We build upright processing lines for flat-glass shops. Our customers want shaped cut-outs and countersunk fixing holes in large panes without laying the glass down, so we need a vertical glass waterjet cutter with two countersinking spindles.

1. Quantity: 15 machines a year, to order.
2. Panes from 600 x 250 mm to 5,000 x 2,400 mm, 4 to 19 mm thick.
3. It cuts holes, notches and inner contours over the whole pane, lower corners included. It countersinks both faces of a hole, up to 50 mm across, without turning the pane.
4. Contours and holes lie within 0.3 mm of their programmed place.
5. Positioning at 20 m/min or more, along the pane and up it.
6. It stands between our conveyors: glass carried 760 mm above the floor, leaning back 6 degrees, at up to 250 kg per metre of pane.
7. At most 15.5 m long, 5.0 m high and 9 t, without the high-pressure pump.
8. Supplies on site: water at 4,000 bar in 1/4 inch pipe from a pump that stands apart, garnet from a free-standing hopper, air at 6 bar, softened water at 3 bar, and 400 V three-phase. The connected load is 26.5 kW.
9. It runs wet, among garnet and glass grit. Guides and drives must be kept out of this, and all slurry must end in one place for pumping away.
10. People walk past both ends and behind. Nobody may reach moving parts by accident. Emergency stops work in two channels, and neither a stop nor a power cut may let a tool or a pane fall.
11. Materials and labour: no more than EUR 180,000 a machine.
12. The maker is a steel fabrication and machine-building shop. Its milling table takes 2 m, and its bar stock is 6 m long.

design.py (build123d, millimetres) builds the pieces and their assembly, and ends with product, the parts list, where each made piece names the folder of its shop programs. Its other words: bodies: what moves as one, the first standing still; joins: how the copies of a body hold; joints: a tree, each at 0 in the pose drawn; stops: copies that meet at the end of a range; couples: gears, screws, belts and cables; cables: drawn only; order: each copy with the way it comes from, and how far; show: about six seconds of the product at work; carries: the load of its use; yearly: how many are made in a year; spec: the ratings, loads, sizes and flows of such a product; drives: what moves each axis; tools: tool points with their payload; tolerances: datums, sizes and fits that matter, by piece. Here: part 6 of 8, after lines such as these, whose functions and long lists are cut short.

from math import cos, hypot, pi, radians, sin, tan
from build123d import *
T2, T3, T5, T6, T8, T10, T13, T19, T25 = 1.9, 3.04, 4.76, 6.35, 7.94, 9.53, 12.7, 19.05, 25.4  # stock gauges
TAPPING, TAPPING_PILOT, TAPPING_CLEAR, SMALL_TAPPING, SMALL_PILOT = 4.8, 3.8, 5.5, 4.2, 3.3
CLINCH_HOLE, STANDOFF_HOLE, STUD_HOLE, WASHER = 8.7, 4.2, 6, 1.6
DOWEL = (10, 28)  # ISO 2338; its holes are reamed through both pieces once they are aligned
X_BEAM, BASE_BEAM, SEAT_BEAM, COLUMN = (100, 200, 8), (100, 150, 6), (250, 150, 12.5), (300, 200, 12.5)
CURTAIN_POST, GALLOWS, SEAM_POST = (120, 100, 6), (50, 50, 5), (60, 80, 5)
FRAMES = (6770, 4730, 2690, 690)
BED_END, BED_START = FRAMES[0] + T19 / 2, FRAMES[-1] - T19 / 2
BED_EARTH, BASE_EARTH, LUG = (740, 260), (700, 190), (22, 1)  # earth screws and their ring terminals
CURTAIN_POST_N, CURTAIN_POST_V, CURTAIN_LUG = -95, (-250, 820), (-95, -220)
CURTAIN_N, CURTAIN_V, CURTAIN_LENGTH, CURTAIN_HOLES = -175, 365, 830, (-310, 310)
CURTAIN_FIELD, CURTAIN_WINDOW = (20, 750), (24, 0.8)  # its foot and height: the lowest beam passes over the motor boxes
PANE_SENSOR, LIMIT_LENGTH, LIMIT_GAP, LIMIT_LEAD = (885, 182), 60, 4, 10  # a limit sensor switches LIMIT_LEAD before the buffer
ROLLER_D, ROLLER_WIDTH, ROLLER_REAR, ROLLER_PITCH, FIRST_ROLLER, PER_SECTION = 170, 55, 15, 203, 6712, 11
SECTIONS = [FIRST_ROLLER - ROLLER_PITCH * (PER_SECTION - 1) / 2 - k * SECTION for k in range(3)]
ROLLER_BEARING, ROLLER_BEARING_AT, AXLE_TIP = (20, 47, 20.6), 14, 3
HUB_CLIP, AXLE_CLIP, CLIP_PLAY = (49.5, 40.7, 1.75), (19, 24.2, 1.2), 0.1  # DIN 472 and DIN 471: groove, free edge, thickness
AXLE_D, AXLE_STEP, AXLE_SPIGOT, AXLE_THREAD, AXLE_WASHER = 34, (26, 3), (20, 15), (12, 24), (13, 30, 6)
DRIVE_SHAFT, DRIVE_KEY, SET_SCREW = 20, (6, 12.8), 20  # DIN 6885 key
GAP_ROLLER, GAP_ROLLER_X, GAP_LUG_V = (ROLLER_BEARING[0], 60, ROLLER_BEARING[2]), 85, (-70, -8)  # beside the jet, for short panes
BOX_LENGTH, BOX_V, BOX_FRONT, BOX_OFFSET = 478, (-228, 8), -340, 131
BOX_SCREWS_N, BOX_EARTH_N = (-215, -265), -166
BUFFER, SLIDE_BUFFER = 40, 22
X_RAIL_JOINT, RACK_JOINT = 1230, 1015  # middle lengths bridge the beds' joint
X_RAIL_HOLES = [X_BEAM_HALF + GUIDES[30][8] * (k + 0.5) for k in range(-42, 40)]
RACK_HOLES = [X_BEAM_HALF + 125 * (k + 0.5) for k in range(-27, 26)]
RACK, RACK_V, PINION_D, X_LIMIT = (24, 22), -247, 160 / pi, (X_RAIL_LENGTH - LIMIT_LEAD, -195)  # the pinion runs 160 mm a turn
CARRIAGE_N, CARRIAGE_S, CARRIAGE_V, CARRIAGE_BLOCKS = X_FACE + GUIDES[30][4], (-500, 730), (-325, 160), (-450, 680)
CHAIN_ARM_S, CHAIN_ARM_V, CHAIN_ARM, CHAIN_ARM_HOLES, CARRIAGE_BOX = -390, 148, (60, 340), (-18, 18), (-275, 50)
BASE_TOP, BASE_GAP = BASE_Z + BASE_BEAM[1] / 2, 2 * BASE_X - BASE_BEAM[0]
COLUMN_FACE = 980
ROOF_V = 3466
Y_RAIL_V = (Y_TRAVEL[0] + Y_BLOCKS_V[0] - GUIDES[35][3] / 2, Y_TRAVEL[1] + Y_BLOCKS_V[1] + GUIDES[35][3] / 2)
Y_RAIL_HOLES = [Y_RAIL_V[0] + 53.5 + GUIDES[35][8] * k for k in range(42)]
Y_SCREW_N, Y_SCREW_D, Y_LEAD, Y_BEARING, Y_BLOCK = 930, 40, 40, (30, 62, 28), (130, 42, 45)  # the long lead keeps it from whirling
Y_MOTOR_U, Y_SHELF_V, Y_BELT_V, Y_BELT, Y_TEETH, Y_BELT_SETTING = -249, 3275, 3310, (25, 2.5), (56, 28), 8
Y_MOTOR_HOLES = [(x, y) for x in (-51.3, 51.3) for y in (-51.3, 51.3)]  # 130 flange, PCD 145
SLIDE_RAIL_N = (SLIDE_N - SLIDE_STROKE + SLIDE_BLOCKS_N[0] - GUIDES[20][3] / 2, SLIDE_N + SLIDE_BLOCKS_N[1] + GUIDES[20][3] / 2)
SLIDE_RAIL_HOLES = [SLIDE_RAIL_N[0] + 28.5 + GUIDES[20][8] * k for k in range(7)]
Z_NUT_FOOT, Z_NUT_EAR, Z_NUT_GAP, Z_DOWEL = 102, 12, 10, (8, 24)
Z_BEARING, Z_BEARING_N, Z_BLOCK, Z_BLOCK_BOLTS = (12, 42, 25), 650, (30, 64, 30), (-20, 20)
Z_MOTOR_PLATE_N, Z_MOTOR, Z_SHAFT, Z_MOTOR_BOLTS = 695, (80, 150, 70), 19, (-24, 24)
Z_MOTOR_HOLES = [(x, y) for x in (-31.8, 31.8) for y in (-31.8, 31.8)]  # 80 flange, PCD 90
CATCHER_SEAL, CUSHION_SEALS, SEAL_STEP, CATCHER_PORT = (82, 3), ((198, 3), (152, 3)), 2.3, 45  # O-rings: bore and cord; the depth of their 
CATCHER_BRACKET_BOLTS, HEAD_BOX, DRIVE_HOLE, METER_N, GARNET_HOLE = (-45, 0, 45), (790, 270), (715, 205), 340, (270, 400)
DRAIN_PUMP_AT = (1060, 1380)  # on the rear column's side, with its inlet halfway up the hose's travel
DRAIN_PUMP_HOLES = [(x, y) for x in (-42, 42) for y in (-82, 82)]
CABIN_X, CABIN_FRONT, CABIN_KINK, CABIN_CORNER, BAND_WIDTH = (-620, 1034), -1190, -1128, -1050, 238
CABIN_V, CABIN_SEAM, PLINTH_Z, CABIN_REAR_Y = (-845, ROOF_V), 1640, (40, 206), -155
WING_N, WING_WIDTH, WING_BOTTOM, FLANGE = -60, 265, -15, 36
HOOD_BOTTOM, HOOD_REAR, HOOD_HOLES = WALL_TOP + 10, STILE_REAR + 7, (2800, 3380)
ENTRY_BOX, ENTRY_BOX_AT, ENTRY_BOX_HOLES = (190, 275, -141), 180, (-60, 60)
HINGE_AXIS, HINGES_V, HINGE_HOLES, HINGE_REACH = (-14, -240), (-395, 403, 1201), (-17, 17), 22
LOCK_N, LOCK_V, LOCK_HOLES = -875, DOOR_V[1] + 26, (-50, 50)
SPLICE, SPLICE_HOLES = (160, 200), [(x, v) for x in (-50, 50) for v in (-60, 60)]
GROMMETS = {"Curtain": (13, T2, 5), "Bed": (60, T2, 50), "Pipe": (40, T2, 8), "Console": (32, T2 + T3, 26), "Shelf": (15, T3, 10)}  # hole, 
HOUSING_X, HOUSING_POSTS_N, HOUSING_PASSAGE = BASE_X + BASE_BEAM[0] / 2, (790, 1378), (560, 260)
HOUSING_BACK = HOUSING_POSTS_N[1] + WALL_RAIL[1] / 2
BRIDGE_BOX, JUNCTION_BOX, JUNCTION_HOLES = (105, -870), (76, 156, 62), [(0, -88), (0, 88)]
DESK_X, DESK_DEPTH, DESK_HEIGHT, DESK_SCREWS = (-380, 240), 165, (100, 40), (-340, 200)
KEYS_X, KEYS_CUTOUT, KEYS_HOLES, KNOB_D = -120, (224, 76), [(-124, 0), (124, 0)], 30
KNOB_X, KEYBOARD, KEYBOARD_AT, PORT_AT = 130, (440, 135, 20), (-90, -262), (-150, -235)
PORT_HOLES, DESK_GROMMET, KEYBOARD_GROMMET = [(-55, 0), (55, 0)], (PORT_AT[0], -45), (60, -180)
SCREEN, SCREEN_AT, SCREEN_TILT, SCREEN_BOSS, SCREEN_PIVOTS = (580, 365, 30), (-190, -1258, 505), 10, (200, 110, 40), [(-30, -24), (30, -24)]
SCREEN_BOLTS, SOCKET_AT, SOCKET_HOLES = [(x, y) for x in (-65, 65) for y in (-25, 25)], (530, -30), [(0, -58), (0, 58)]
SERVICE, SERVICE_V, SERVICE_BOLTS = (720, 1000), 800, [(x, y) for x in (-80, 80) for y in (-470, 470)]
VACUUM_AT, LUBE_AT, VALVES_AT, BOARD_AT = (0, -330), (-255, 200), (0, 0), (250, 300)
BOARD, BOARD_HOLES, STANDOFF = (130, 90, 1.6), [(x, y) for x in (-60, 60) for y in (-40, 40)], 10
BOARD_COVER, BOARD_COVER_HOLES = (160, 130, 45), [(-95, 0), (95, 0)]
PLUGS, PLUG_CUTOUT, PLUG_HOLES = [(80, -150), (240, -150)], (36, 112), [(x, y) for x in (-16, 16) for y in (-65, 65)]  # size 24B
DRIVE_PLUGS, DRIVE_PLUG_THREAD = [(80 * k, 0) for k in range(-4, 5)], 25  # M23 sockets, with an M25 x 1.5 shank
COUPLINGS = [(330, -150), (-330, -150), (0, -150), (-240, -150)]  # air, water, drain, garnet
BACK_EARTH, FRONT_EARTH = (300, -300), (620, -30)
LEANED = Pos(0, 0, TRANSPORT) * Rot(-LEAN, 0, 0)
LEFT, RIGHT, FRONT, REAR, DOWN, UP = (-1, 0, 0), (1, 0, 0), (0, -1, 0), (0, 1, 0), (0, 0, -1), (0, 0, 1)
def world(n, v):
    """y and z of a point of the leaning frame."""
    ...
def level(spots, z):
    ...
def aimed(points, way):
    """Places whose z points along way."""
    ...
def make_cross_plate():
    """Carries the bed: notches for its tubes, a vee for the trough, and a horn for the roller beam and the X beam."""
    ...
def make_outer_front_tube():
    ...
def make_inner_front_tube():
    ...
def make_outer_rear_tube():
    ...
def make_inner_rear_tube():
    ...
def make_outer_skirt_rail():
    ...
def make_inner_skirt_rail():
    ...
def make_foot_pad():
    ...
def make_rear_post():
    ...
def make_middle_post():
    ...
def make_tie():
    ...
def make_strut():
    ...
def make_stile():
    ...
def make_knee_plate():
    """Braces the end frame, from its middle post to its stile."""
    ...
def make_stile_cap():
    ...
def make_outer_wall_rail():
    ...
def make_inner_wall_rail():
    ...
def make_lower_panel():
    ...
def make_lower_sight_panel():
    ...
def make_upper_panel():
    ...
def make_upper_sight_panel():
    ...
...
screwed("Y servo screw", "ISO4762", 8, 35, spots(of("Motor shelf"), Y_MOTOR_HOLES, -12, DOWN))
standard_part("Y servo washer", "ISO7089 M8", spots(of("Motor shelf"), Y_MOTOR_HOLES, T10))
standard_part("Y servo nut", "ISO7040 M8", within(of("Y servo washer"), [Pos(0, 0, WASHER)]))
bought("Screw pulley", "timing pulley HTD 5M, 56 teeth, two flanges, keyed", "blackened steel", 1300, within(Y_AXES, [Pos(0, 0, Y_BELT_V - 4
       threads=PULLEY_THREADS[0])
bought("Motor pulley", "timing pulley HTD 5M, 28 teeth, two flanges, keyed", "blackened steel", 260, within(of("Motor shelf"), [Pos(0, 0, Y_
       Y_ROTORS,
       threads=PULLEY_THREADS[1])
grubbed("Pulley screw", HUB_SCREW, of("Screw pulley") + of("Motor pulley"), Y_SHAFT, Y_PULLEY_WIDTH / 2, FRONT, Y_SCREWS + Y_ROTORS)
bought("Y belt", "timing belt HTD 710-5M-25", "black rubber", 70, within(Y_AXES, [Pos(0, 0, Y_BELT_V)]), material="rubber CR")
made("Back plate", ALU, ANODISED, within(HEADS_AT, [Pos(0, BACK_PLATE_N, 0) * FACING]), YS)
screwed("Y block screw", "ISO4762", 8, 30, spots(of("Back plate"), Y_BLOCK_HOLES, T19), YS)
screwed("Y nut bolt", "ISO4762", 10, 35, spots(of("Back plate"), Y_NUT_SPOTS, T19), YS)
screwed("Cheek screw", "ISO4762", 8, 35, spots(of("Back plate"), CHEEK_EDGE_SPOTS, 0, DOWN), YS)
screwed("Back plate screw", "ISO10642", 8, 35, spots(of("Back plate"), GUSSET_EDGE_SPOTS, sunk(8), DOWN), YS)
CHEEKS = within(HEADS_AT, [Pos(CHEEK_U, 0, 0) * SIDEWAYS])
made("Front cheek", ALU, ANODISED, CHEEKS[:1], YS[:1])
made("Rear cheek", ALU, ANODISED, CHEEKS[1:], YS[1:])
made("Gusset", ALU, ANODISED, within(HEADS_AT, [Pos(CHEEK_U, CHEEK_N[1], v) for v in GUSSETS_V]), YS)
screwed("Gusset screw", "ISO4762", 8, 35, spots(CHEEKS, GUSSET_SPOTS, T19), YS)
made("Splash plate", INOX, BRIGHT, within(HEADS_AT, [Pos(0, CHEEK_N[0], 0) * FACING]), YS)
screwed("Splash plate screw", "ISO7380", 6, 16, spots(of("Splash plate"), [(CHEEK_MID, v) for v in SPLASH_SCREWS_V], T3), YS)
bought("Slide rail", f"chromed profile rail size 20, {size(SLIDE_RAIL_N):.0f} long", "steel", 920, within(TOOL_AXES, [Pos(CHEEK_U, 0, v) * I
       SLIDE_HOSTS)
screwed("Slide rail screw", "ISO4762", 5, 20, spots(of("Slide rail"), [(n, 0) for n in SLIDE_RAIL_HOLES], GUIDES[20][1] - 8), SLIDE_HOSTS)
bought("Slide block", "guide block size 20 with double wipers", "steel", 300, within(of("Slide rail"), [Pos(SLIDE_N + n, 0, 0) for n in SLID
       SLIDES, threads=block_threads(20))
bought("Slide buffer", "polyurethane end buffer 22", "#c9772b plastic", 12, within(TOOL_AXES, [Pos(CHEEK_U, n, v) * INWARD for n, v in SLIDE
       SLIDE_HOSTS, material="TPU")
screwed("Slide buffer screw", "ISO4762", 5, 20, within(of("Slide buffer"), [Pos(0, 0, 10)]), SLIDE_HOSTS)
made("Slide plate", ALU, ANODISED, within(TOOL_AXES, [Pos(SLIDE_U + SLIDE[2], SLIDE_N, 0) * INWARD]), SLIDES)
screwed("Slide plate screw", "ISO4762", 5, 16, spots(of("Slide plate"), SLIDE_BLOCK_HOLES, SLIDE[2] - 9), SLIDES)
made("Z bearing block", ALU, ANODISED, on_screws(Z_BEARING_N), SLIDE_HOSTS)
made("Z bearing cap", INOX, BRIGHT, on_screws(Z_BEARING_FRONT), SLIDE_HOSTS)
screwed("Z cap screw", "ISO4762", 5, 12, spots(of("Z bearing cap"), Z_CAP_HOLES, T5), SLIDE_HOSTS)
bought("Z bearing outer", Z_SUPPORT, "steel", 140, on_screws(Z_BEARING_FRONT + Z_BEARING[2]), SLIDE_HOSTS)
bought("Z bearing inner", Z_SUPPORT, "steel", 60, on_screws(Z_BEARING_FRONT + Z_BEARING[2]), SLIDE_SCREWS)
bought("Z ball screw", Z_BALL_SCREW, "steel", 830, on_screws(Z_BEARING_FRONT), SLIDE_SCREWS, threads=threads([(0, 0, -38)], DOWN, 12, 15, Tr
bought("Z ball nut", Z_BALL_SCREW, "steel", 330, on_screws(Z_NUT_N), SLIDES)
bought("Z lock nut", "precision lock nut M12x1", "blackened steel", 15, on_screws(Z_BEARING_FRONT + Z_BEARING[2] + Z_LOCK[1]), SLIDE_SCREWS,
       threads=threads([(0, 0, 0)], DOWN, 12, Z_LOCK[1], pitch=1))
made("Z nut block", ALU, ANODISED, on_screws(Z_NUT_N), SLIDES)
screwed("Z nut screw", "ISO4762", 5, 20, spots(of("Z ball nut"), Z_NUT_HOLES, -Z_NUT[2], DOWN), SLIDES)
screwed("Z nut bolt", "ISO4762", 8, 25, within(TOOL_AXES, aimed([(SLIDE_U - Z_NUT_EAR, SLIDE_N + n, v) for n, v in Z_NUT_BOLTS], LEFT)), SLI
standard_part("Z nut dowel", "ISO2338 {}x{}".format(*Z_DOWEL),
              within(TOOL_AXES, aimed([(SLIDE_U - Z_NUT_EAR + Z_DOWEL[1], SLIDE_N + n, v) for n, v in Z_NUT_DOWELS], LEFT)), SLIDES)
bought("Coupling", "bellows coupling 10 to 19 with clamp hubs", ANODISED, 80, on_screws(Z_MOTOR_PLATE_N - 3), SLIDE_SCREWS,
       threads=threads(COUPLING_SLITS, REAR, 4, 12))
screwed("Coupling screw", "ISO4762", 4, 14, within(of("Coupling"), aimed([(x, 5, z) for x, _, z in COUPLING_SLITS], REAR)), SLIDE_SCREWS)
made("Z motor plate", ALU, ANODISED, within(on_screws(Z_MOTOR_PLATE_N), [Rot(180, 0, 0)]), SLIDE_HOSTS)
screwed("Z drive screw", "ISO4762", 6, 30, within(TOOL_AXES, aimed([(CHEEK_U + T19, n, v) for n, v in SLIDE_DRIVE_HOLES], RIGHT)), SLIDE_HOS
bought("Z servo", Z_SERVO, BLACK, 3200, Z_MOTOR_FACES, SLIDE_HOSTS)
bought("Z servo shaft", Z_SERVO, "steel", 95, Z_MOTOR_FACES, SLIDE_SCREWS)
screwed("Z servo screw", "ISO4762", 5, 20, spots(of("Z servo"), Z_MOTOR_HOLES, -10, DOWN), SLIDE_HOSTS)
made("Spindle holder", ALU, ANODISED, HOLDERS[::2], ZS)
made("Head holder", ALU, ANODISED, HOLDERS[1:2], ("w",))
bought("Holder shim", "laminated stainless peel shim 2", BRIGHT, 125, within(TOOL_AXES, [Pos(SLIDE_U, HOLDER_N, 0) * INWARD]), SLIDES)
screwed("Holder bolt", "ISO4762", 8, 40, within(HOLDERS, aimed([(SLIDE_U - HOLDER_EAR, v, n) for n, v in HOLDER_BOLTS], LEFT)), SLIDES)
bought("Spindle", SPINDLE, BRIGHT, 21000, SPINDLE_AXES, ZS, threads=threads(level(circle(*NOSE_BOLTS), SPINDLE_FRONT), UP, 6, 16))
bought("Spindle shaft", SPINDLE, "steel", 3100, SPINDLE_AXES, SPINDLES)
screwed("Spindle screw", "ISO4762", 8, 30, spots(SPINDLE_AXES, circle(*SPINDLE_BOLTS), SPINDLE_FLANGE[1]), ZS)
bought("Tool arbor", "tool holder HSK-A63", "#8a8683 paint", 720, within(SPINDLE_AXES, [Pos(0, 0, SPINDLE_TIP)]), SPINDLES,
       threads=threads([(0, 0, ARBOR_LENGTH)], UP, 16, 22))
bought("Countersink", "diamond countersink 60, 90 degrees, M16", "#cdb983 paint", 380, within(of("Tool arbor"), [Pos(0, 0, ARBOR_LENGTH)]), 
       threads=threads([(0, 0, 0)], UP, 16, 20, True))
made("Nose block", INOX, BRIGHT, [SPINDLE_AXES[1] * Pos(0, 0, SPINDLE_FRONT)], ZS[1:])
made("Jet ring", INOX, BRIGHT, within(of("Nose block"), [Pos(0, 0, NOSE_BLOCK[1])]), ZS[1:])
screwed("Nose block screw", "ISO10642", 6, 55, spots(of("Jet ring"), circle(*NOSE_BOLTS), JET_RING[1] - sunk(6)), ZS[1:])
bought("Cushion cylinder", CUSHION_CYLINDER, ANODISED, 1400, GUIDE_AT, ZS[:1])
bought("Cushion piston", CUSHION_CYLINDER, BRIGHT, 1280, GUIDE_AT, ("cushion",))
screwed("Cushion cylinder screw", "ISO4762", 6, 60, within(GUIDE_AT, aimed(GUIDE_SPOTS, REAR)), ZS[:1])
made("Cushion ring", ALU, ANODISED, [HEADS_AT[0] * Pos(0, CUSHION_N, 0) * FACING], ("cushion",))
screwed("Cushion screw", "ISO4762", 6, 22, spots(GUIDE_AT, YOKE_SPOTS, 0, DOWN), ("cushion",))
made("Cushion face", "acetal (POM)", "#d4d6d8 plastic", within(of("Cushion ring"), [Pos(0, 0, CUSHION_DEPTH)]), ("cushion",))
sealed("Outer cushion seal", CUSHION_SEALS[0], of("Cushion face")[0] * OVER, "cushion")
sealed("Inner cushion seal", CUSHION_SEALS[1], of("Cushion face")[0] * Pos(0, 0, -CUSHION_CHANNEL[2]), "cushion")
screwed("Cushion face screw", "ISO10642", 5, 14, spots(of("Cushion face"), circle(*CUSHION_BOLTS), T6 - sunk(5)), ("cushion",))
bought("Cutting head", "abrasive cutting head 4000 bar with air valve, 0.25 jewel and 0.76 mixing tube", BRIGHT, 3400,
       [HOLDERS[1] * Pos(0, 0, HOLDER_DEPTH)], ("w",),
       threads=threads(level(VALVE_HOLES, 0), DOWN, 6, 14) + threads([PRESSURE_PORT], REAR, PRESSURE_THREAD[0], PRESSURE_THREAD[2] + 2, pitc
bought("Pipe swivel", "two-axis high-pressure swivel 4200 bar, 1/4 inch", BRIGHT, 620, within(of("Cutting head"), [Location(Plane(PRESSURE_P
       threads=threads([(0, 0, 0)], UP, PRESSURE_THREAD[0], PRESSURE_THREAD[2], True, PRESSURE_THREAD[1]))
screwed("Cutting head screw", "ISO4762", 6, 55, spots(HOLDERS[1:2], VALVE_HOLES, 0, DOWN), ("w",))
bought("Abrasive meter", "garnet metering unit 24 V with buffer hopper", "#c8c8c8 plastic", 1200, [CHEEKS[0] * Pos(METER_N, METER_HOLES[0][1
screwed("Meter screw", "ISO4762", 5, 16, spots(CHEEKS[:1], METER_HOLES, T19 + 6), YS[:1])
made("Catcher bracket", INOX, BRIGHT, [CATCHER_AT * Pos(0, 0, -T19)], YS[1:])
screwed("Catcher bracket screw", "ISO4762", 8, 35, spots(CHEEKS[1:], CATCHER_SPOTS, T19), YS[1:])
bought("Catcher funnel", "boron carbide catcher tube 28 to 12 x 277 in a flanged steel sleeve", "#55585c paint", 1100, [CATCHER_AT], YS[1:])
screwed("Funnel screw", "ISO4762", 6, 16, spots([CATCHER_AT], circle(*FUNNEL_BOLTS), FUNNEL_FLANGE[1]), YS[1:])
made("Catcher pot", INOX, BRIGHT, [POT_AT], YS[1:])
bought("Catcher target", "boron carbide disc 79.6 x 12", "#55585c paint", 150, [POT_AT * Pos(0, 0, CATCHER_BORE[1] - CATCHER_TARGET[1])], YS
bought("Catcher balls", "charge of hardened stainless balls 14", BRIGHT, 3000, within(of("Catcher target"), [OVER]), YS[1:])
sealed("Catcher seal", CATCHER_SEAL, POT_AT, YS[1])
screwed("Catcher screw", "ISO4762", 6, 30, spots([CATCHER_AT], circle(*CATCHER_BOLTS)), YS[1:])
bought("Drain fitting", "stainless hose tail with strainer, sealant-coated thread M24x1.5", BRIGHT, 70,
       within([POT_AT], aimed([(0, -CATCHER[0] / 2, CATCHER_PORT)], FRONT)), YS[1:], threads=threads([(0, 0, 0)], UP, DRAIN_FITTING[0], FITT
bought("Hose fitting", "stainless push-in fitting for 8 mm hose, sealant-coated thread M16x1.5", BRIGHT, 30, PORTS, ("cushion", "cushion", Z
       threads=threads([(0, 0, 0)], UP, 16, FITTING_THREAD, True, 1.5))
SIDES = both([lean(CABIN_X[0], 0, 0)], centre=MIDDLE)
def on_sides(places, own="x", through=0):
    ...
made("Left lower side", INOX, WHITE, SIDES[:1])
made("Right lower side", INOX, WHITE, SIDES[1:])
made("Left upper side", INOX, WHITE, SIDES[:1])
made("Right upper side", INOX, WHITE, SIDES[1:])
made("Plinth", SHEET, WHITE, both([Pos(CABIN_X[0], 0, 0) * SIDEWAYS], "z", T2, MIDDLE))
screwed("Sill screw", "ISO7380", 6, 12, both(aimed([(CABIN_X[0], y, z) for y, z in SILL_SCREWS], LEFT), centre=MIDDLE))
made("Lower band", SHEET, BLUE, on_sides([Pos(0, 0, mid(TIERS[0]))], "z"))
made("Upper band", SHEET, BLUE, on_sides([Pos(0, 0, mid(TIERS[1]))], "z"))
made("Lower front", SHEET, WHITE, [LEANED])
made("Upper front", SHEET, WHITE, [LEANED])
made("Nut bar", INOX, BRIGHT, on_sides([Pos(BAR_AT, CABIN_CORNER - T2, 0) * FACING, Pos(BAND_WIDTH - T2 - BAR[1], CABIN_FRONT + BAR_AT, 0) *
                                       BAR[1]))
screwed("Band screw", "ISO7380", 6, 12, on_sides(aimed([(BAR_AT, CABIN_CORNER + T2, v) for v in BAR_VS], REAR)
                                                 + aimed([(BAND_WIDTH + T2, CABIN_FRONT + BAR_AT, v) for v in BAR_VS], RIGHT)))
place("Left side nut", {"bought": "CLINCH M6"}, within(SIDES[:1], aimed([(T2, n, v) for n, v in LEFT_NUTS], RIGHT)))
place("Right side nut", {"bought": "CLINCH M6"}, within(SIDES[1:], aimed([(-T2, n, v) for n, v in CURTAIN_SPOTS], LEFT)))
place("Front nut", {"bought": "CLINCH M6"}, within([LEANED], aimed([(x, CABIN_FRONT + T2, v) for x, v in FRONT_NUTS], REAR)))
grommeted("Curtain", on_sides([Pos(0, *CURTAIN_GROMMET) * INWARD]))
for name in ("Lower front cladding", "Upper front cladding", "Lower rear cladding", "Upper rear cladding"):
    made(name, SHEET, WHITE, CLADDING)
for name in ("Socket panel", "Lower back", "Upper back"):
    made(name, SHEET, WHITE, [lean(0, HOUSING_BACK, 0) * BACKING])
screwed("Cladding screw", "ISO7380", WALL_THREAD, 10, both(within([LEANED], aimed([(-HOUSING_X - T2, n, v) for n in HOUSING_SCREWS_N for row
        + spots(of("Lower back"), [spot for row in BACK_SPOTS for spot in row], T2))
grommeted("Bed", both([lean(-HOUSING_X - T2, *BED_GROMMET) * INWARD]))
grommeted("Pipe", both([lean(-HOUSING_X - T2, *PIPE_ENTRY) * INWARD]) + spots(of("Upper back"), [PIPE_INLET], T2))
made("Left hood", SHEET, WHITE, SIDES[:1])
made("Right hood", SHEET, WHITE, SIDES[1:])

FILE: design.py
screwed("Hood screw", "TAPPING", TAPPING, 9.5, on_sides(aimed([(-WING_WIDTH, HOOD_SCREW_N, v) for v in HOOD_HOLES], LEFT))
        + both(within([LEANED], aimed([(-HOUSING_X - 2 * T2, HOOD_FOOT_N, v) for v in HOOD_HOLES], LEFT))))
made("Left roof", SHEET, "#b9b6b0 paint", [lean(0, 0, ROOF_V)])
made("Right roof", SHEET, "#b9b6b0 paint", [lean(0, 0, ROOF_V)])
screwed("Roof screw", "ISO7380", 6, 12, spots(of("Left roof"), ROOF_SCREWS[0] + ROOF_SCREWS[1], T2))
screwed("Roof edge screw", "TAPPING", TAPPING, 9.5, spots(of("Left roof"), ROOF_EDGE_SCREWS[0] + ROOF_EDGE_SCREWS[1], T2))
BOXED = ("frame", *XS, *YS)
bought("Junction box", "junction box IP66 with terminals and glands", "#d5d5d5 plastic", 420, [lean(*BRIDGE_BOX, ROOF_V)])
bought("Valve box", "fieldbus box IP66, 24 V, with ten miniature valves for air, vacuum or water, terminals and glands", "#d5d5d5 plastic", 950,
       carried([Pos(CARRIAGE_BOX[0], CARRIAGE_N + T19, CARRIAGE_BOX[1]) * REARWARD]) + within(CHEEKS, [Pos(*HEAD_BOX, T19)]), BOXED[1:])
screwed("Box screw", "ISO4762", 6, 16, spots(of("Junction box") + of("Valve box"), JUNCTION_HOLES, 6), BOXED)
made("Wing splice", SHEET, WHITE, [SIDES[1] * Pos(WING_WIDTH / 2, WING_N, CABIN_SEAM) * FACING])
screwed("Splice screw", "TAPPING", TAPPING, 9.5, spots(of("Wing splice"), SPLICE_HOLES, T2))
made("Entry box", SHEET, WHITE, on_sides([Pos(-ENTRY_BOX_AT, 0, 0)]))
screwed("Entry box screw", "TAPPING", TAPPING, 9.5, on_sides(aimed([(x, WING_N - T2, v) for x, v in ENTRY_BOX_SPOTS], FRONT)))
CURTAIN = f"safety light curtain type 4, {CURTAIN_FIELD[1]} mm, 24 V"
bought("Light curtain", CURTAIN, "#e3e000 paint", 1100,
       both([lean(-CURTAIN_POST_X, CURTAIN_POST_N - CURTAIN_POST[1] / 2, CURTAIN_V) * FACING], "y")
       + on_sides([Pos(0, CURTAIN_SPOTS[0][0], CURTAIN_V) * INWARD], "y"))
screwed("Curtain screw", "ISO4762", 6, 12, spots(of("Light curtain"), [(0, v) for v in CURTAIN_HOLES], 5))
WINDOW_AT = Pos(0, CURTAIN_N, CURTAIN_FIELD[0] + CURTAIN_FIELD[1] / 2)

bought("Curtain window", CURTAIN, "#141414 plastic", 17,
       both([lean(55 - CURTAIN_POST_X, 0, 0) * WINDOW_AT * SIDEWAYS]) + on_sides([Pos(-50, 0, 0) * WINDOW_AT * INWARD]))

# Door
DOOR, HINGES = ("door",), within(SIDES[:1], [Pos(*HINGE_AXIS, v) for v in HINGES_V])
made("Door frame", "aluminium 5052-H32", "#2b2b2b paint", within(SIDES[:1], [Pos(DOOR_FACE, 0, 0) * SIDEWAYS]), DOOR)
bought("Door pane", "smoked laminated safety glass 4 mm", "#353535 clear glass", 11000, within(of("Door frame"), [Pos(0, 0, T8)]), DOOR, material="glass")
HINGE = "torque hinge 60, 4 Nm, with a stop at 90 degrees"  # three hold 12 Nm; the leaning door's weight gives 6.3 at most
bought("Fixed hinge leaf", HINGE, "#0c0c0c plastic", 130, HINGES)
bought("Moving hinge leaf", HINGE, "#0c0c0c plastic", 110, HINGES, DOOR)
screwed("Hinge screw", "ISO7380", 6, 12, within(SIDES[:1], aimed([(-5, n, v) for n, v in HINGE_SPOTS[0]], LEFT)))
screwed("Door screw", "ISO7380", 6, 12, within(SIDES[:1], aimed([(DOOR_FACE - 5, n, v) for n, v in HINGE_SPOTS[1] + TARGET_SPOTS], LEFT)), DOOR)
bought("Door lock", "coded safety switch with holding magnet, 24 V, and a permanent latch of 30 N", "#b4b4b4 plastic", 450, within(SIDES[:1], [Pos(0, LOCK_N, LOCK_V) * INWARD]))
screwed("Lock screw", "ISO4762", 6, 16, spots(of("Door lock"), [(n, 0) for n in LOCK_HOLES], 8))
bought("Lock target", "coded actuator for the safety switch", "#c9c400 plastic", 60,
       within(SIDES[:1], [Pos(DOOR_FACE, LOCK_N, TARGET_SPOTS[0][1]) * INWARD]), DOOR)

# Console
CONSOLE, PANEL_FRONT = Pos(0, *world(SHELF_N, SHELF_V)), lean(0, CABIN_FRONT, 0) * FACING
made("Shelf", SHEET, WHITE, [CONSOLE])
made("Desk", SHEET, WHITE, [CONSOLE])
made("Desk cheek", SHEET, WHITE, [CONSOLE * Pos(x, 0, 0) * SIDEWAYS for x in (DESK_X[0], DESK_X[1] - T2)])
screwed("Desk screw", "TAPPING", TAPPING, 9.5, spots([CONSOLE], DESK_SPOTS, -T3, DOWN))
made("Screen bracket", SHEET, WHITE, [lean(SCREEN_AT[0], SHELF_N, SCREEN_AT[2])])
screwed("Console screw", "ISO7380", 6, 12, spots([PANEL_FRONT], SHELF_SPOTS, T3) + spots([PANEL_FRONT], SCREEN_SPOTS, 2 * T3))
grommeted("Console", spots([PANEL_FRONT], CONSOLE_GROMMETS, T3))
grommeted("Shelf", spots([CONSOLE], [KEYBOARD_GROMMET, DESK_GROMMET]))
SCREEN_UNIT = "24 inch multi-touch panel, 24 V 40 W"
bought("Screen", SCREEN_UNIT, "#18181a plastic", 7500, [LEANED * SCREEN_PLACE],
       threads=[t for way in (LEFT, RIGHT) for t in threads([(way[0] * SCREEN_BOSS[0] / 2, y, z) for y, z in SCREEN_PIVOTS], way, 6, 12)])
bought("Screen glass", SCREEN_UNIT, "#dbe6f0 plastic", 500, within(of("Screen"), [Pos(0, 0, SCREEN[2] - 1)]))
screwed("Screen screw", "ISO4762", 6, 12,
        [at for way in (LEFT, RIGHT) for at in within(of("Screen"), aimed([(way[0] * (SCREEN_BOSS[0] / 2 + T3 + 0.2), y, z) for y, z in SCREEN_PIVOTS], way))])
KEYS_AT = CONSOLE * Location(DESK_FACE) * Pos(KEYS_X, 0, 0)
bought("Key panel", "machine key panel, ten lit buttons, 24 V", "#b9b4dc plastic", 700, [KEYS_AT], threads=threads(level([STOP_AT], 3), UP, 22, 22, pitch=1))
screwed("Key panel screw", "TAPPING", TAPPING, 9.5, spots([KEYS_AT], KEYS_HOLES, 3))
bought("Stop button", "emergency stop button, two break contacts", "#d01414 plastic", 70, [KEYS_AT * Pos(*STOP_AT, 3)],
       threads=threads([(0, 0, 0)], UP, 22, 20, True, 1))
bought("Handwheel", "feed override dial with encoder, 24 V", "#9a9a9a plastic", 180, [CONSOLE * Location(DESK_FACE) * Pos(KNOB_X, 0, 0)],
       threads=threads([(0, 0, 0)], UP, KNOB_D, 20, True, 1.5))
bought("Dial nut", "ring nut M30x1.5", "#1c1c1e plastic", 6, within(of("Handwheel"), [Pos(0, 0, -T2) * OVER]),
       threads=threads([(0, 0, 0)], DOWN, KNOB_D, 7, pitch=1.5))
bought("Keyboard", "sealed industrial keyboard, USB", "#bdbdbd plastic", 1100, [CONSOLE * Pos(*KEYBOARD_AT, 0)])
bought("USB port", "USB service port in its housing", "#d2d2d2 plastic", 160, [CONSOLE * Pos(*PORT_AT, -T3) * OVER])
screwed("USB port screw", "ISO4762", 3, 8, spots(of("USB port"), PORT_HOLES, 5))
bought("Service socket", "CEE service socket 230 V 16 A", "#9fa3a8 plastic", 480, [PANEL_FRONT * Pos(*SOCKET_AT, 0)])
screwed("Socket screw", "ISO4762", 6, 12, spots(of("Service socket"), SOCKET_HOLES, 6))

# Service plate, and the sockets for the cabinet's cables
made("Service plate", "galvanised steel DX51D", "zinc steel", [lean(0, COLUMN_FACE + COLUMN[1], SERVICE_V) * BACKING])
SERVICE_FACE = of("Service plate")[0] * Pos(0, 0, T3)
screwed("Service plate screw", "ISO4762", 8, 16, spots([SERVICE_FACE], SERVICE_BOLTS))
bought("Vacuum pump", "vacuum pump 400 V 0.55 kW, 16 m3/h, with water separator", "#4b5a66 paint", 18000, [SERVICE_FACE * Pos(*VACUUM_AT, 0)])
bought("Grease pump", "central lubrication pump 24 V 40 W", "#c9b25a plastic", 3800, [SERVICE_FACE * Pos(*LUBE_AT, 0)])
bought("Valve terminal", "valve terminal with filter, regulators and twelve piloted valves, 24 V 4.2 W", "#3a6ea5 plastic", 2600,
       [SERVICE_FACE * Pos(*VALVES_AT, 0)])
bought("Drain pump", "air-driven diaphragm pump 1/2 inch for slurry, 25 l/min, self-priming to 3 m", "#c8c8c8 plastic", 2200,
       [lean(-COLUMN[0] / 2, *DRAIN_PUMP_AT) * INWARD])
screwed("Drain pump screw", "ISO4762", 6, 16, spots(of("Drain pump"), DRAIN_PUMP_HOLES, 6))
place("Service nut", {"bought": "CLINCH M6"}, spots([SERVICE_FACE], SERVICE_UNITS, -T3, DOWN))
screwed("Service screw", "ISO4762", 6, 16, spots([SERVICE_FACE], SERVICE_UNITS[:-len(BOARD_COVER_HOLES)], 6))
BOARD_FOOT = SERVICE_FACE * Pos(*BOARD_AT, 0)
place("Standoff", {"bought": f"STANDOFF M3x{STANDOFF}"}, spots([BOARD_FOOT], BOARD_HOLES, -T3))
made("Valve board", "FR4", "green plastic", [BOARD_FOOT * Pos(0, 0, STANDOFF - T3)])
screwed("Board screw", "ISO4762", 3, 6, spots(of("Valve board"), BOARD_HOLES, BOARD[2]))
made("Board cover", "galvanised steel DX51D", "zinc steel", [BOARD_FOOT])
screwed("Board cover screw", "ISO7380", 6, 10, spots([BOARD_FOOT], BOARD_COVER_HOLES, T2))
bought("Plug socket", "heavy-duty connector, size 24B, 64 contacts, 500 V 16 A, keyed", "#8d9094 paint", 380, within(of("Socket panel"), [Pos(x, v, T2) for x, v in PLUGS]))
bought("Hose coupling", "flanged quick coupling G1/2", "brass", 320, within(of("Socket panel"), [Pos(x, v, T2) for x, v in COUPLINGS]))
screwed("Plug socket screw", "TAPPING", SMALL_TAPPING, 13, spots(of("Plug socket") + of("Hose coupling"), PLUG_HOLES, 5))
bought("Drive socket", "shielded M23 hybrid panel socket, 630 V 28 A, with brake and encoder contacts, keyed", BRIGHT, 90,
       spots(of("Socket panel"), DRIVE_PLUGS, T2), threads=threads([(0, 0, 0)], UP, DRIVE_PLUG_THREAD, 18, True, 1.5))
bought("Drive socket nut", "lock nut M25x1.5", "brass", 9, spots(of("Socket panel"), DRIVE_PLUGS, 0, DOWN),
       threads=threads([(0, 0, 0)], DOWN, DRIVE_PLUG_THREAD, 4, pitch=1.5))

# Earth, on masked spots: inside and outside on the base beams, on each bed, on the two panels that hold mains sockets, and in the motor boxes
FRAME_EARTHS = both([Pos(-BASE_GAP / 2, *BASE_EARTH) * SIDEWAYS, Pos(-HOUSING_X, *BASE_EARTH) * INWARD, Pos(-BED_START, *BED_EARTH) * SIDEWAYS], "y")
PANEL_EARTHS = [lean(-BACK_EARTH[0], HOUSING_BACK + T2, BACK_EARTH[1]) * FACING, lean(FRONT_EARTH[0], CABIN_FRONT, FRONT_EARTH[1]) * REARWARD]
BOX_EARTHS = both(within(of("Motor box")[:len(SECTIONS)], [Pos(0, BOX_EARTH_N, BOX_V[0])]), "y")
standard_part("Earth stud", "STUD M6x12", PANEL_EARTHS + BOX_EARTHS, finish="zinc steel")
bought("Earth lug", "ring terminal M6 for 16 mm2", "brass", 4, FRAME_EARTHS + within(of("Earth stud"), [Pos(0, 0, T2)]))
screwed("Earth screw", "ISO4762", 6, 10, within(FRAME_EARTHS, [Pos(0, 0, LUG[1])]))
standard_part("Earth nut", "ISO7040 M6", within(of("Earth stud"), [Pos(0, 0, T2 + LUG[1])]))

def placed(piece, name):
    return [at * piece for at in PLACES[name]]


def screws(name):
    return placed(screw(*SCREWS[name]), name)


if __name__ == "__main__":
    assembly = Compound(children=[
        *placed(make_cross_plate(), "Cross plate"),  # Cross plate
        *placed(make_outer_front_tube(), "Outer front tube"),  # Outer front tube
        *placed(make_outer_rear_tube(), "Outer rear tube"),  # Outer rear tube
        *placed(make_outer_skirt_rail(), "Outer skirt rail"),  # Outer skirt rail
        *placed(make_outer_wall_rail(), "Outer wall rail"),  # Outer wall rail
        *placed(make_inner_front_tube(), "Inner front tube"),  # Inner front tube
        *placed(make_inner_rear_tube(), "Inner rear tube"),  # Inner rear tube
        *placed(make_inner_skirt_rail(), "Inner skirt rail"),  # Inner skirt rail
        *placed(make_inner_wall_rail(), "Inner wall rail"),  # Inner wall rail
        *placed(make_foot_pad(), "Foot pad"),  # Foot pad
        *placed(make_levelling_foot(), "Levelling foot"),  # Levelling foot
        *placed(nut(24, 36, 12), "Foot nut"),  # Foot nut
        *placed(make_rear_post(), "Rear post"),  # Rear post
        *placed(make_middle_post(), "Middle post"),  # Middle post
        *placed(make_tie(), "Tie"),  # Tie
        *placed(make_stile(), "Stile"),  # Stile
        *placed(make_strut(), "Strut"),  # Strut
        *placed(make_stile_cap(), "Stile cap"),  # Stile cap
        *placed(make_lifting_eye(), "Lifting eye"),  # Lifting eye
        *placed(make_knee_plate(), "Knee plate"),  # Knee plate
        *placed(make_rear_stop(), "Rear stop"),  # Rear stop
        *screws("Rear stop screw"),  # Rear stop screw
        *placed(make_left_x_beam(), "Left X beam"),  # Left X beam
        *placed(make_right_x_beam(), "Right X beam"),  # Right X beam
        *placed(make_roller_beam(), "Roller beam"),  # Roller beam
        *placed(make_gap_lug(), "Gap lug"),  # Gap lug
        *placed(make_x_splice(), "X splice"),  # X splice
        *screws("X splice bolt"),  # X splice bolt
        *placed(dowel(*DOWEL), "X splice dowel"),  # X splice dowel
        *placed(make_curtain_lug(), "Curtain lug"),  # Curtain lug
        *placed(make_curtain_post(), "Curtain post"),  # Curtain post
        *placed(make_post_cap(), "Post cap"),  # Post cap
        *placed(make_trough(), "Trough"),  # Trough
        *placed(make_trough_flange(), "Trough flange"),  # Trough flange
        *screws("Trough screw"),  # Trough screw
        *placed(make_splash_wall(), "Splash wall"),  # Splash wall
        *placed(make_short_splash_wall(), "Short splash wall"),  # Short splash wall
        *placed(make_passage_guard(), "Passage guard"),  # Passage guard
        *screws("Splash wall screw"),  # Splash wall screw
        *placed(make_chain_tray(), "Chain tray"),  # Chain tray
        *placed(make_short_chain_tray(), "Short chain tray"),  # Short chain tray
        *screws("Tray screw"),  # Tray screw
        *placed(make_end_cover(), "End cover"),  # End cover
        *screws("End cover screw"),  # End cover screw
        *placed(make_skirt(), "Skirt"),  # Skirt
        *screws("Skirt screw"),  # Skirt screw
        *placed(make_lower_panel(), "Lower panel"),  # Lower panel
        *placed(make_upper_panel(), "Upper panel"),  # Upper panel
        *placed(make_lower_sight_panel(), "Lower sight panel"),  # Lower sight panel
        *placed(make_upper_sight_panel(), "Upper sight panel"),  # Upper sight panel
        *placed(make_sight_plug(), "Sight plug"),  # Sight plug
        *placed(make_slit_panel(), "Slit panel"),  # Slit panel
        *placed(make_right_slit_panel(), "Right slit panel"),  # Right slit panel
        *screws("Panel screw"),  # Panel screw
        *placed(make_wall_wheel(), "Wall wheel"),  # Wall wheel
        *placed(sensor(36), "Pane sensor"),  # Pane sensor
        *placed(make_stub_plate(), "Stub plate"),  # Stub plate
        *placed(make_stub(), "Stub"),  # Stub
        *screws("Stub screw"),  # Stub screw
        *placed(make_gallows_post(), "Gallows post"),  # Gallows post
        *placed(make_gallows_bar(), "Gallows bar"),  # Gallows bar
        *placed(make_gallows_leg(), "Gallows leg"),  # Gallows leg
        *placed(make_height_sensor(), "Height sensor"),  # Height sensor
        *screws("Height sensor screw"),  # Height sensor screw
        *placed(make_pipe_arm_post(), "Pipe arm post"),  # Pipe arm post
        *placed(make_pipe_arm(), "Pipe arm"),  # Pipe arm
        *placed(make_pipe_arm_drop(), "Pipe arm drop"),  # Pipe arm drop
        *placed(make_pipe_clamp(), "Pipe clamp"),  # Pipe clamp
        *placed(make_pipe_elbow(), "Pipe elbow"),  # Pipe elbow
        *screws("Pipe clamp screw"),  # Pipe clamp screw
        *placed(make_roller_hub(), "Roller hub"),  # Roller hub
        *placed(make_drive_hub(), "Drive hub"),  # Drive hub
        *placed(set_screw(SET_SCREW), "Set screw"),  # Set screw
        *placed(make_tyre(), "Tyre"),  # Tyre
        *placed(outer_ring(ROLLER_BEARING), "Roller bearing outer"),  # Roller bearing outer
        *placed(inner_ring(ROLLER_BEARING), "Roller bearing inner"),  # Roller bearing inner
        *placed(circlip(*HUB_CLIP), "Hub clip"),  # Hub clip
        *placed(outer_ring(GAP_ROLLER), "Gap roller"),  # Gap roller
        *placed(inner_ring(GAP_ROLLER), "Gap roller inner"),  # Gap roller inner
        *placed(circlip(*AXLE_CLIP), "Axle clip"),  # Axle clip
        *placed(make_roller_axle(), "Roller axle"),  # Roller axle
        *placed(ring(*AXLE_WASHER), "Axle washer"),  # Axle washer
        *screws("Axle screw"),  # Axle screw
        *placed(make_sprocket(), "Sprocket"),  # Sprocket
        *placed(make_roller_chain(), "Roller chain"),  # Roller chain
        *placed(make_left_gearmotor(), "Left gearmotor"),  # Left gearmotor
        *placed(make_right_gearmotor(), "Right gearmotor"),  # Right gearmotor
        *placed(make_gearmotor_shaft(), "Left gearmotor shaft"),  # Left gearmotor shaft
        *placed(make_gearmotor_shaft(), "Right gearmotor shaft"),  # Right gearmotor shaft
        *screws("Gearmotor screw"),  # Gearmotor screw
        *placed(make_left_rail_cover(), "Left rail cover"),  # Left rail cover
        *placed(make_right_rail_cover(), "Right rail cover"),  # Right rail cover
        *placed(make_left_inner_rail_cover(), "Left inner rail cover"),  # Left inner rail cover
        *placed(make_right_inner_rail_cover(), "Right inner rail cover"),  # Right inner rail cover
        *screws("Rail cover screw"),  # Rail cover screw
        *placed(make_motor_box(), "Motor box"),  # Motor box
        *screws("Motor box screw"),  # Motor box screw
        *placed(make_guide_roof(), "Guide roof"),  # Guide roof
        *placed(make_drip_strip(), "Drip strip"),  # Drip strip
        *placed(make_middle_drip_strip(), "Middle drip strip"),  # Middle drip strip
        *placed(ring(6.4, 12, DRIP_SPACER), "Drip strip spacer"),  # Drip strip spacer
        *screws("Drip strip screw"),  # Drip strip screw
        *placed(make_x_seat(), "X seat"),  # X seat
        *placed(guide_rail(30, *outer_length(X_RAIL_HOLES, X_RAIL_JOINT)), "X rail"),  # X rail
        *placed(guide_rail(30, *middle_length(X_RAIL_HOLES, X_RAIL_JOINT)), "X middle rail"),  # X middle rail
        *screws("X rail screw"),  # X rail screw
        *placed(rack(*outer_length(RACK_HOLES, RACK_JOINT)), "Rack"),  # Rack
        *placed(rack(*middle_length(RACK_HOLES, RACK_JOINT)), "Middle rack"),  # Middle rack
        *screws("Rack screw"),  # Rack screw
        *placed(guide_block(30), "X block"),  # X block
        *placed(make_carriage_plate(), "Carriage plate"),  # Carriage plate
        *placed(ring(8.4, 16, WASHER), "X block washer"),  # X block washer
        *screws("X block screw"),  # X block screw
        *placed(buffer(SLIDE_BUFFER, 5), "Carriage buffer"),  # Carriage buffer
        *screws("Carriage buffer screw"),  # Carriage buffer screw
        *placed(make_x_servo(), "X servo"),  # X servo
        *placed(shaft(*X_SHAFT, keyed=20), "X servo shaft"),  # X servo shaft
        *placed(keyed_wheel(X_SHAFT[0], PINION_D - 0.4, PINION_WIDTH, -PINION_HUB[1] / 2, PINION_HUB), "Pinion"),  # Pinion
        *placed(set_screw(HUB_SCREW), "Pinion screw"),  # Pinion screw
        *screws("X servo screw"),  # X servo screw
        *placed(make_chain_arm(), "Chain arm"),  # Chain arm
        *screws("Chain arm screw"),  # Chain arm screw
        *placed(make_gripper_cylinder(), "Gripper cylinder"),  # Gripper cylinder
        *placed(make_gripper_piston(), "Gripper piston"),  # Gripper piston
        *screws("Gripper cylinder screw"),  # Gripper cylinder screw
        *placed(make_gripper_plate(), "Gripper plate"),  # Gripper plate
        *screws("Gripper screw"),  # Gripper screw
        *placed(make_jaw_cylinder(), "Jaw cylinder"),  # Jaw cylinder
        *placed(make_jaw_piston(), "Jaw piston"),  # Jaw piston
        *placed(make_jaw_link(), "Jaw link"),  # Jaw link
        *screws("Jaw link screw"),  # Jaw link screw
        *placed(make_jaw_block(), "Jaw block"),  # Jaw block
        *screws("Jaw block screw"),  # Jaw block screw
        *placed(make_jaw_plate(), "Jaw plate"),  # Jaw plate
        *screws("Jaw plate screw"),  # Jaw plate screw
        *placed(make_anvil(), "Anvil"),  # Anvil
        *placed(make_jaw_pad(), "Jaw pad"),  # Jaw pad
        *placed(make_feeler(), "Feeler"),  # Feeler
        *placed(make_swivel_drive(), "Swivel drive"),  # Swivel drive
        *placed(make_swivel_flange(), "Swivel flange"),  # Swivel flange
        *screws("Carriage screw"),  # Carriage screw
        *placed(make_cup_arm(), "Cup arm"),  # Cup arm
        *screws("Cup arm screw"),  # Cup arm screw
        *placed(make_suction_cup(), "Suction cup"),  # Suction cup
        *placed(make_pane(), "Pane"),  # Pane
        *placed(make_base_beam(), "Base beam"),  # Base beam
        *placed(make_front_seat(), "Front seat"),  # Front seat
        *placed(make_rear_seat(), "Rear seat"),  # Rear seat
        *placed(make_link(), "Link"),  # Link
        *placed(make_link_plate(), "Link plate"),  # Link plate
        *screws("Link bolt"),  # Link bolt
        *placed(make_left_outrigger(), "Left outrigger"),  # Left outrigger
        *placed(make_right_outrigger(), "Right outrigger"),  # Right outrigger
        *placed(make_sill(), "Sill"),  # Sill
        *placed(make_seam_post(), "Seam post"),  # Seam post
        *placed(make_corner_post(), "Corner post"),  # Corner post
        *placed(make_sump(), "Sump"),  # Sump
        *placed(make_sump_end(), "Sump end"),  # Sump end
        *placed(make_offcut_screen(), "Offcut screen"),  # Offcut screen
        *placed(make_floor_rail(), "Floor rail"),  # Floor rail
        *placed(make_floor_pan(), "Floor pan"),  # Floor pan
        *placed(make_pan_rib(), "Pan rib"),  # Pan rib
        *placed(ring(6.4, 12, WASHER), "Sump washer"),  # Sump washer
        *screws("Sump screw"),  # Sump screw
        *placed(make_sump_pump(), "Sump pump"),  # Sump pump
        *placed(make_column_foot(), "Column foot"),  # Column foot
        *screws("Column bolt"),  # Column bolt
        *placed(dowel(*DOWEL), "Column dowel"),  # Column dowel
        *placed(make_front_column(), "Front column"),  # Front column
        *placed(make_rear_column(), "Rear column"),  # Rear column
        *placed(make_column_cap(), "Column cap"),  # Column cap
        *placed(make_rail_pad(), "Rail pad"),  # Rail pad
        *placed(make_stop_lug(), "Stop lug"),  # Stop lug
        *placed(make_motor_shelf(), "Motor shelf"),  # Motor shelf
        *placed(make_bridge_flange(), "Bridge flange"),  # Bridge flange
        *placed(make_bridge_web(), "Bridge web"),  # Bridge web
        *placed(make_bridge_rib(), "Bridge rib"),  # Bridge rib
        *screws("Bridge bolt"),  # Bridge bolt
        *placed(make_y_seat(), "Y seat"),  # Y seat
        *placed(guide_rail(35, Y_RAIL_V, Y_RAIL_HOLES), "Y rail"),  # Y rail
        *screws("Y rail screw"),  # Y rail screw
        *placed(guide_block(35), "Y block"),  # Y block
        *placed(buffer(BUFFER, 8), "Buffer"),  # Buffer
        *screws("Buffer screw"),  # Buffer screw
        *placed(make_stop_bar(), "Stop bar"),  # Stop bar
        *screws("Stop bar screw"),  # Stop bar screw
        *placed(sensor(LIMIT_LENGTH), "Limit sensor"),  # Limit sensor
        *placed(nut(12, 18, 6), "Sensor nut"),  # Sensor nut
        *placed(make_y_bearing_block(), "Y bearing block"),  # Y bearing block
        *screws("Y bearing bolt"),  # Y bearing bolt
        *placed(make_y_shim(), "Y shim"),  # Y shim
        *placed(make_y_bearing_cap(), "Y bearing cap"),  # Y bearing cap
        *screws("Y cap screw"),  # Y cap screw
        *placed(make_y_brake(), "Y brake"),  # Y brake
        *placed(make_y_brake_hub(), "Y brake hub"),  # Y brake hub
        *screws("Y brake screw"),  # Y brake screw
        *placed(outer_ring(Y_BEARING), "Y bearing outer"),  # Y bearing outer
        *placed(inner_ring(Y_BEARING), "Y bearing inner"),  # Y bearing inner
        *placed(ring(Y_BEARING[0], *Y_LOCK), "Y lock nut"),  # Y lock nut
        *placed(make_y_ball_screw(), "Y ball screw"),  # Y ball screw
        *placed(make_y_ball_nut(), "Y ball nut"),  # Y ball nut
        *placed(make_y_nut_block(), "Y nut block"),  # Y nut block
        *screws("Y nut screw"),  # Y nut screw
        *placed(servo(130, 260, 110, Y_MOTOR_HOLES, 8, Y_SHAFT, 12), "Y servo"),  # Y servo
        *placed(shaft(Y_SHAFT, Y_BELT_V - Y_SHELF_V + 29, keyed=30), "Y servo shaft"),  # Y servo shaft
        *screws("Y servo screw"),  # Y servo screw
        *placed(ring(8.4, 16, WASHER), "Y servo washer"),  # Y servo washer
        *placed(nut(8, 13, 6.8, 2.4), "Y servo nut"),  # Y servo nut
        *placed(keyed_wheel(Y_SHAFT, Y_PULLEYS[0], Y_PULLEY_WIDTH, Y_PULLEY_WIDTH / 2, flange=PULLEY_FLANGE), "Screw pulley"),  # Screw pulley
        *placed(keyed_wheel(Y_SHAFT, Y_PULLEYS[1], Y_PULLEY_WIDTH, Y_PULLEY_WIDTH / 2, flange=PULLEY_FLANGE), "Motor pulley"),  # Motor pulley
        *placed(set_screw(HUB_SCREW), "Pulley screw"),  # Pulley screw
        *placed(make_y_belt(), "Y belt"),  # Y belt
        *placed(make_back_plate(), "Back plate"),  # Back plate
        *screws("Y block screw"),  # Y block screw
        *screws("Y nut bolt"),  # Y nut bolt
        *screws("Cheek screw"),  # Cheek screw
        *screws("Back plate screw"),  # Back plate screw
        *placed(make_front_cheek(), "Front cheek"),  # Front cheek
        *placed(make_rear_cheek(), "Rear cheek"),  # Rear cheek
        *placed(make_gusset(), "Gusset"),  # Gusset
        *screws("Gusset screw"),  # Gusset screw
        *placed(make_splash_plate(), "Splash plate"),  # Splash plate
        *screws("Splash plate screw"),  # Splash plate screw
        *placed(guide_rail(20, SLIDE_RAIL_N, SLIDE_RAIL_HOLES), "Slide rail"),  # Slide rail
        *screws("Slide rail screw"),  # Slide rail screw
        *placed(guide_block(20), "Slide block"),  # Slide block
        *placed(buffer(SLIDE_BUFFER, 5), "Slide buffer"),  # Slide buffer
        *screws("Slide buffer screw"),  # Slide buffer screw
        *placed(make_slide_plate(), "Slide plate"),  # Slide plate
        *screws("Slide plate screw"),  # Slide plate screw
        *placed(make_z_bearing_block(), "Z bearing block"),  # Z bearing block
        *placed(make_z_bearing_cap(), "Z bearing cap"),  # Z bearing cap
        *screws("Z cap screw"),  # Z cap screw
        *placed(outer_ring(Z_BEARING), "Z bearing outer"),  # Z bearing outer
        *placed(inner_ring(Z_BEARING), "Z bearing inner"),  # Z bearing inner
        *placed(make_z_ball_screw(), "Z ball screw"),  # Z ball screw
        *placed(make_z_ball_nut(), "Z ball nut"),  # Z ball nut
        *placed(ring(Z_BEARING[0], *Z_LOCK), "Z lock nut"),  # Z lock nut
        *placed(make_z_nut_block(), "Z nut block"),  # Z nut block
        *screws("Z nut screw"),  # Z nut screw
        *screws("Z nut bolt"),  # Z nut bolt
        *placed(dowel(*Z_DOWEL), "Z nut dowel"),  # Z nut dowel
        *placed(make_coupling(), "Coupling"),  # Coupling
        *screws("Coupling screw"),  # Coupling screw
        *placed(make_z_motor_plate(), "Z motor plate"),  # Z motor plate
        *screws("Z drive screw"),  # Z drive screw
        *placed(servo(*Z_MOTOR, Z_MOTOR_HOLES, 5, Z_SHAFT, 10), "Z servo"),  # Z servo
        *placed(shaft(Z_SHAFT, 30), "Z servo shaft"),  # Z servo shaft
        *screws("Z servo screw"),  # Z servo screw
        *placed(make_spindle_holder(), "Spindle holder"),  # Spindle holder
        *placed(make_head_holder(), "Head holder"),  # Head holder
        *placed(make_holder_shim(), "Holder shim"),  # Holder shim
        *screws("Holder bolt"),  # Holder bolt
        *placed(make_spindle(), "Spindle"),  # Spindle
        *placed(make_spindle_shaft(), "Spindle shaft"),  # Spindle shaft
        *screws("Spindle screw"),  # Spindle screw
        *placed(make_tool_arbor(), "Tool arbor"),  # Tool arbor
        *placed(make_countersink(), "Countersink"),  # Countersink
        *placed(make_nose_block(), "Nose block"),  # Nose block
        *placed(make_jet_ring(), "Jet ring"),  # Jet ring
        *screws("Nose block screw"),  # Nose block screw
        *placed(make_cushion_cylinder(), "Cushion cylinder"),  # Cushion cylinder
        *placed(make_cushion_piston(), "Cushion piston"),  # Cushion piston
        *screws("Cushion cylinder screw"),  # Cushion cylinder screw
        *placed(make_cushion_ring(), "Cushion ring"),  # Cushion ring
        *screws("Cushion screw"),  # Cushion screw
        *placed(make_cushion_face(), "Cushion face"),  # Cushion face
        *placed(o_ring(*CUSHION_SEALS[0]), "Outer cushion seal"),  # Outer cushion seal
        *placed(o_ring(*CUSHION_SEALS[1]), "Inner cushion seal"),  # Inner cushion seal
        *screws("Cushion face screw"),  # Cushion face screw
        *placed(make_cutting_head(), "Cutting head"),  # Cutting head
        *screws("Cutting head screw"),  # Cutting head screw
        *placed(make_pipe_swivel(), "Pipe swivel"),  # Pipe swivel
        *placed(make_abrasive_meter(), "Abrasive meter"),  # Abrasive meter
        *screws("Meter screw"),  # Meter screw
        *placed(make_catcher_bracket(), "Catcher bracket"),  # Catcher bracket
        *screws("Catcher bracket screw"),  # Catcher bracket screw
        *placed(make_catcher_funnel(), "Catcher funnel"),  # Catcher funnel
        *screws("Funnel screw"),  # Funnel screw
        *placed(make_catcher_pot(), "Catcher pot"),  # Catcher pot
        *placed(make_catcher_target(), "Catcher target"),  # Catcher target
        *placed(make_catcher_balls(), "Catcher balls"),  # Catcher balls
        *placed(make_drain_fitting(), "Drain fitting"),  # Drain fitting
        *placed(o_ring(*CATCHER_SEAL), "Catcher seal"),  # Catcher seal
        *screws("Catcher screw"),  # Catcher screw
        *placed(make_hose_fitting(), "Hose fitting"),  # Hose fitting
        *placed(make_left_lower_side(), "Left lower side"),  # Left lower side
        *placed(make_right_lower_side(), "Right lower side"),  # Right lower side
        *placed(make_left_upper_side(), "Left upper side"),  # Left upper side
        *placed(make_right_upper_side(), "Right upper side"),  # Right upper side
        *placed(make_plinth(), "Plinth"),  # Plinth
        *screws("Sill screw"),  # Sill screw
        *placed(make_lower_band(), "Lower band"),  # Lower band
        *placed(make_upper_band(), "Upper band"),  # Upper band
        *placed(make_lower_front(), "Lower front"),  # Lower front
        *placed(make_upper_front(), "Upper front"),  # Upper front
        *placed(make_nut_bar(), "Nut bar"),  # Nut bar
        *screws("Band screw"),  # Band screw
        *placed(make_clinch_nut(), "Left side nut"),  # Left side nut
        *placed(make_clinch_nut(), "Right side nut"),  # Right side nut
        *placed(make_clinch_nut(), "Front nut"),  # Front nut
        *placed(grommet(*GROMMETS["Curtain"]), "Curtain grommet"),  # Curtain grommet
        *placed(make_lower_front_cladding(), "Lower front cladding"),  # Lower front cladding
        *placed(make_upper_front_cladding(), "Upper front cladding"),  # Upper front cladding
        *placed(make_lower_rear_cladding(), "Lower rear cladding"),  # Lower rear cladding
        *placed(make_upper_rear_cladding(), "Upper rear cladding"),  # Upper rear cladding
        *placed(make_socket_panel(), "Socket panel"),  # Socket panel
        *placed(make_lower_back(), "Lower back"),  # Lower back
        *placed(make_upper_back(), "Upper back"),  # Upper back
        *screws("Cladding screw"),  # Cladding screw
        *placed(grommet(*GROMMETS["Bed"]), "Bed grommet"),  # Bed grommet
        *placed(grommet(*GROMMETS["Pipe"]), "Pipe grommet"),  # Pipe grommet
        *placed(make_left_hood(), "Left hood"),  # Left hood
        *placed(make_right_hood(), "Right hood"),  # Right hood
        *screws("Hood screw"),  # Hood screw
        *placed(make_left_roof(), "Left roof"),  # Left roof
        *placed(make_right_roof(), "Right roof"),  # Right roof
        *screws("Roof screw"),  # Roof screw
        *screws("Roof edge screw"),  # Roof edge screw
        *placed(field_box(), "Junction box"),  # Junction box
        *placed(field_box(), "Valve box"),  # Valve box
        *screws("Box screw"),  # Box screw
        *placed(make_wing_splice(), "Wing splice"),  # Wing splice
        *screws("Splice screw"),  # Splice screw
        *placed(make_entry_box(), "Entry box"),  # Entry box
        *screws("Entry box screw"),  # Entry box screw
        *placed(make_light_curtain(), "Light curtain"),  # Light curtain
        *placed(make_curtain_window(), "Curtain window"),  # Curtain window
        *screws("Curtain screw"),  # Curtain screw
        *placed(make_door_frame(), "Door frame"),  # Door frame
        *placed(make_door_pane(), "Door pane"),  # Door pane
        *placed(make_fixed_hinge_leaf(), "Fixed hinge leaf"),  # Fixed hinge leaf
        *placed(make_moving_hinge_leaf(), "Moving hinge leaf"),  # Moving hinge leaf
        *screws("Hinge screw"),  # Hinge screw
        *screws("Door screw"),  # Door screw
        *placed(make_door_lock(), "Door lock"),  # Door lock
        *screws("Lock screw"),  # Lock screw
        *placed(make_lock_target(), "Lock target"),  # Lock target
        *placed(make_shelf(), "Shelf"),  # Shelf
        *placed(make_desk(), "Desk"),  # Desk
        *placed(make_desk_cheek(), "Desk cheek"),  # Desk cheek
        *screws("Desk screw"),  # Desk screw
        *placed(make_screen_bracket(), "Screen bracket"),  # Screen bracket
        *screws("Console screw"),  # Console screw
        *placed(grommet(*GROMMETS["Console"]), "Console grommet"),  # Console grommet
        *placed(grommet(*GROMMETS["Shelf"]), "Shelf grommet"),  # Shelf grommet
        *placed(make_screen(), "Screen"),  # Screen
        *placed(make_screen_glass(), "Screen glass"),  # Screen glass
        *screws("Screen screw"),  # Screen screw
        *placed(make_key_panel(), "Key panel"),  # Key panel
        *screws("Key panel screw"),  # Key panel screw
        *placed(make_stop_button(), "Stop button"),  # Stop button
        *placed(make_handwheel(), "Handwheel"),  # Handwheel
        *placed(ring(KNOB_D, 38, 7), "Dial nut"),  # Dial nut
        *placed(make_keyboard(), "Keyboard"),  # Keyboard
        *placed(make_usb_port(), "USB port"),  # USB port
        *screws("USB port screw"),  # USB port screw
        *placed(make_service_socket(), "Service socket"),  # Service socket
        *screws("Socket screw"),  # Socket screw
        *placed(make_service_plate(), "Service plate"),  # Service plate
        *screws("Service plate screw"),  # Service plate screw
        *placed(make_vacuum_pump(), "Vacuum pump"),  # Vacuum pump
        *placed(make_grease_pump(), "Grease pump"),  # Grease pump
        *placed(make_valve_terminal(), "Valve terminal"),  # Valve terminal
        *placed(make_drain_pump(), "Drain pump"),  # Drain pump
        *screws("Drain pump screw"),  # Drain pump screw
        *placed(make_clinch_nut(), "Service nut"),  # Service nut
        *screws("Service screw"),  # Service screw
        *placed(make_standoff(), "Standoff"),  # Standoff
        *placed(make_valve_board(), "Valve board"),  # Valve board
        *screws("Board screw"),  # Board screw
        *placed(make_board_cover(), "Board cover"),  # Board cover
        *screws("Board cover screw"),  # Board cover screw
        *placed(make_plug_socket(), "Plug socket"),  # Plug socket
        *placed(make_hose_coupling(), "Hose coupling"),  # Hose coupling
        *screws("Plug socket screw"),  # Plug socket screw
        *placed(make_drive_socket(), "Drive socket"),  # Drive socket
        *placed(nut(DRIVE_PLUG_THREAD, 30, 4), "Drive socket nut"),  # Drive socket nut
        *placed(make_earth_stud(), "Earth stud"),  # Earth stud
        *placed(make_earth_lug(), "Earth lug"),  # Earth lug
        *screws("Earth screw"),  # Earth screw
        *placed(nut(6, 10, 5.2, 1.8), "Earth nut"),  # Earth nut
    ])


# ---------------------------------------------------------------- joins

def dealt(kind, many, few):
    """Joins each of many copies to one of a few, in consecutive runs; a name stands for all its copies."""
    many, few = (copies(item) if isinstance(item, str) else item for item in (many, few))
    return [[copy, few[k * len(few) // len(many)], kind] for k, copy in enumerate(many)]


def paired(kind, *pairs):
    return [join for many, few in pairs for join in dealt(kind, many, few)]


def halves(name):
    row = copies(name)
    return row[:len(row) // 2], row[len(row) // 2:]


def chained(name):
    return [[a, b, "weld"] for row in halves(name) for a, b in zip(row, row[1:])]


END_PLATES, PADS, HUBS = copies("Cross plate")[::len(FRAMES)], copies("Foot pad"), iter(copies("Roller hub"))
HUBS = [next(HUBS) if k % PER_SECTION else copies("Drive hub")[k // PER_SECTION] for k in range(len(ROLLERS))]
BED_PADS = len(PADS) - len(TOWER_FEET)
EARTHED = ["Socket panel-1", "Lower front-1", *copies("Motor box")]
CLINCHED = [("Left side nut", "Left lower side"), ("Right side nut", "Right lower side"), ("Front nut", "Lower front"), ("Service nut", "Service plate"),
            ("Earth stud", EARTHED)]
GROMMET_HOSTS = {"Curtain": ["Left lower side-1", "Right lower side-1"], "Bed": "Lower rear cladding",
                 "Pipe": [*copies("Upper front cladding"), "Upper back-1"],
                 "Console": "Lower front", "Shelf": "Shelf"}
COLUMNS, GEARMOTOR_SHAFTS = ["Front column-1", "Rear column-1"], copies("Left gearmotor shaft") + copies("Right gearmotor shaft")
WHEEL_HOSTS = [panel for panels, _, wheels in WHEELED for panel in panels for _ in wheels]
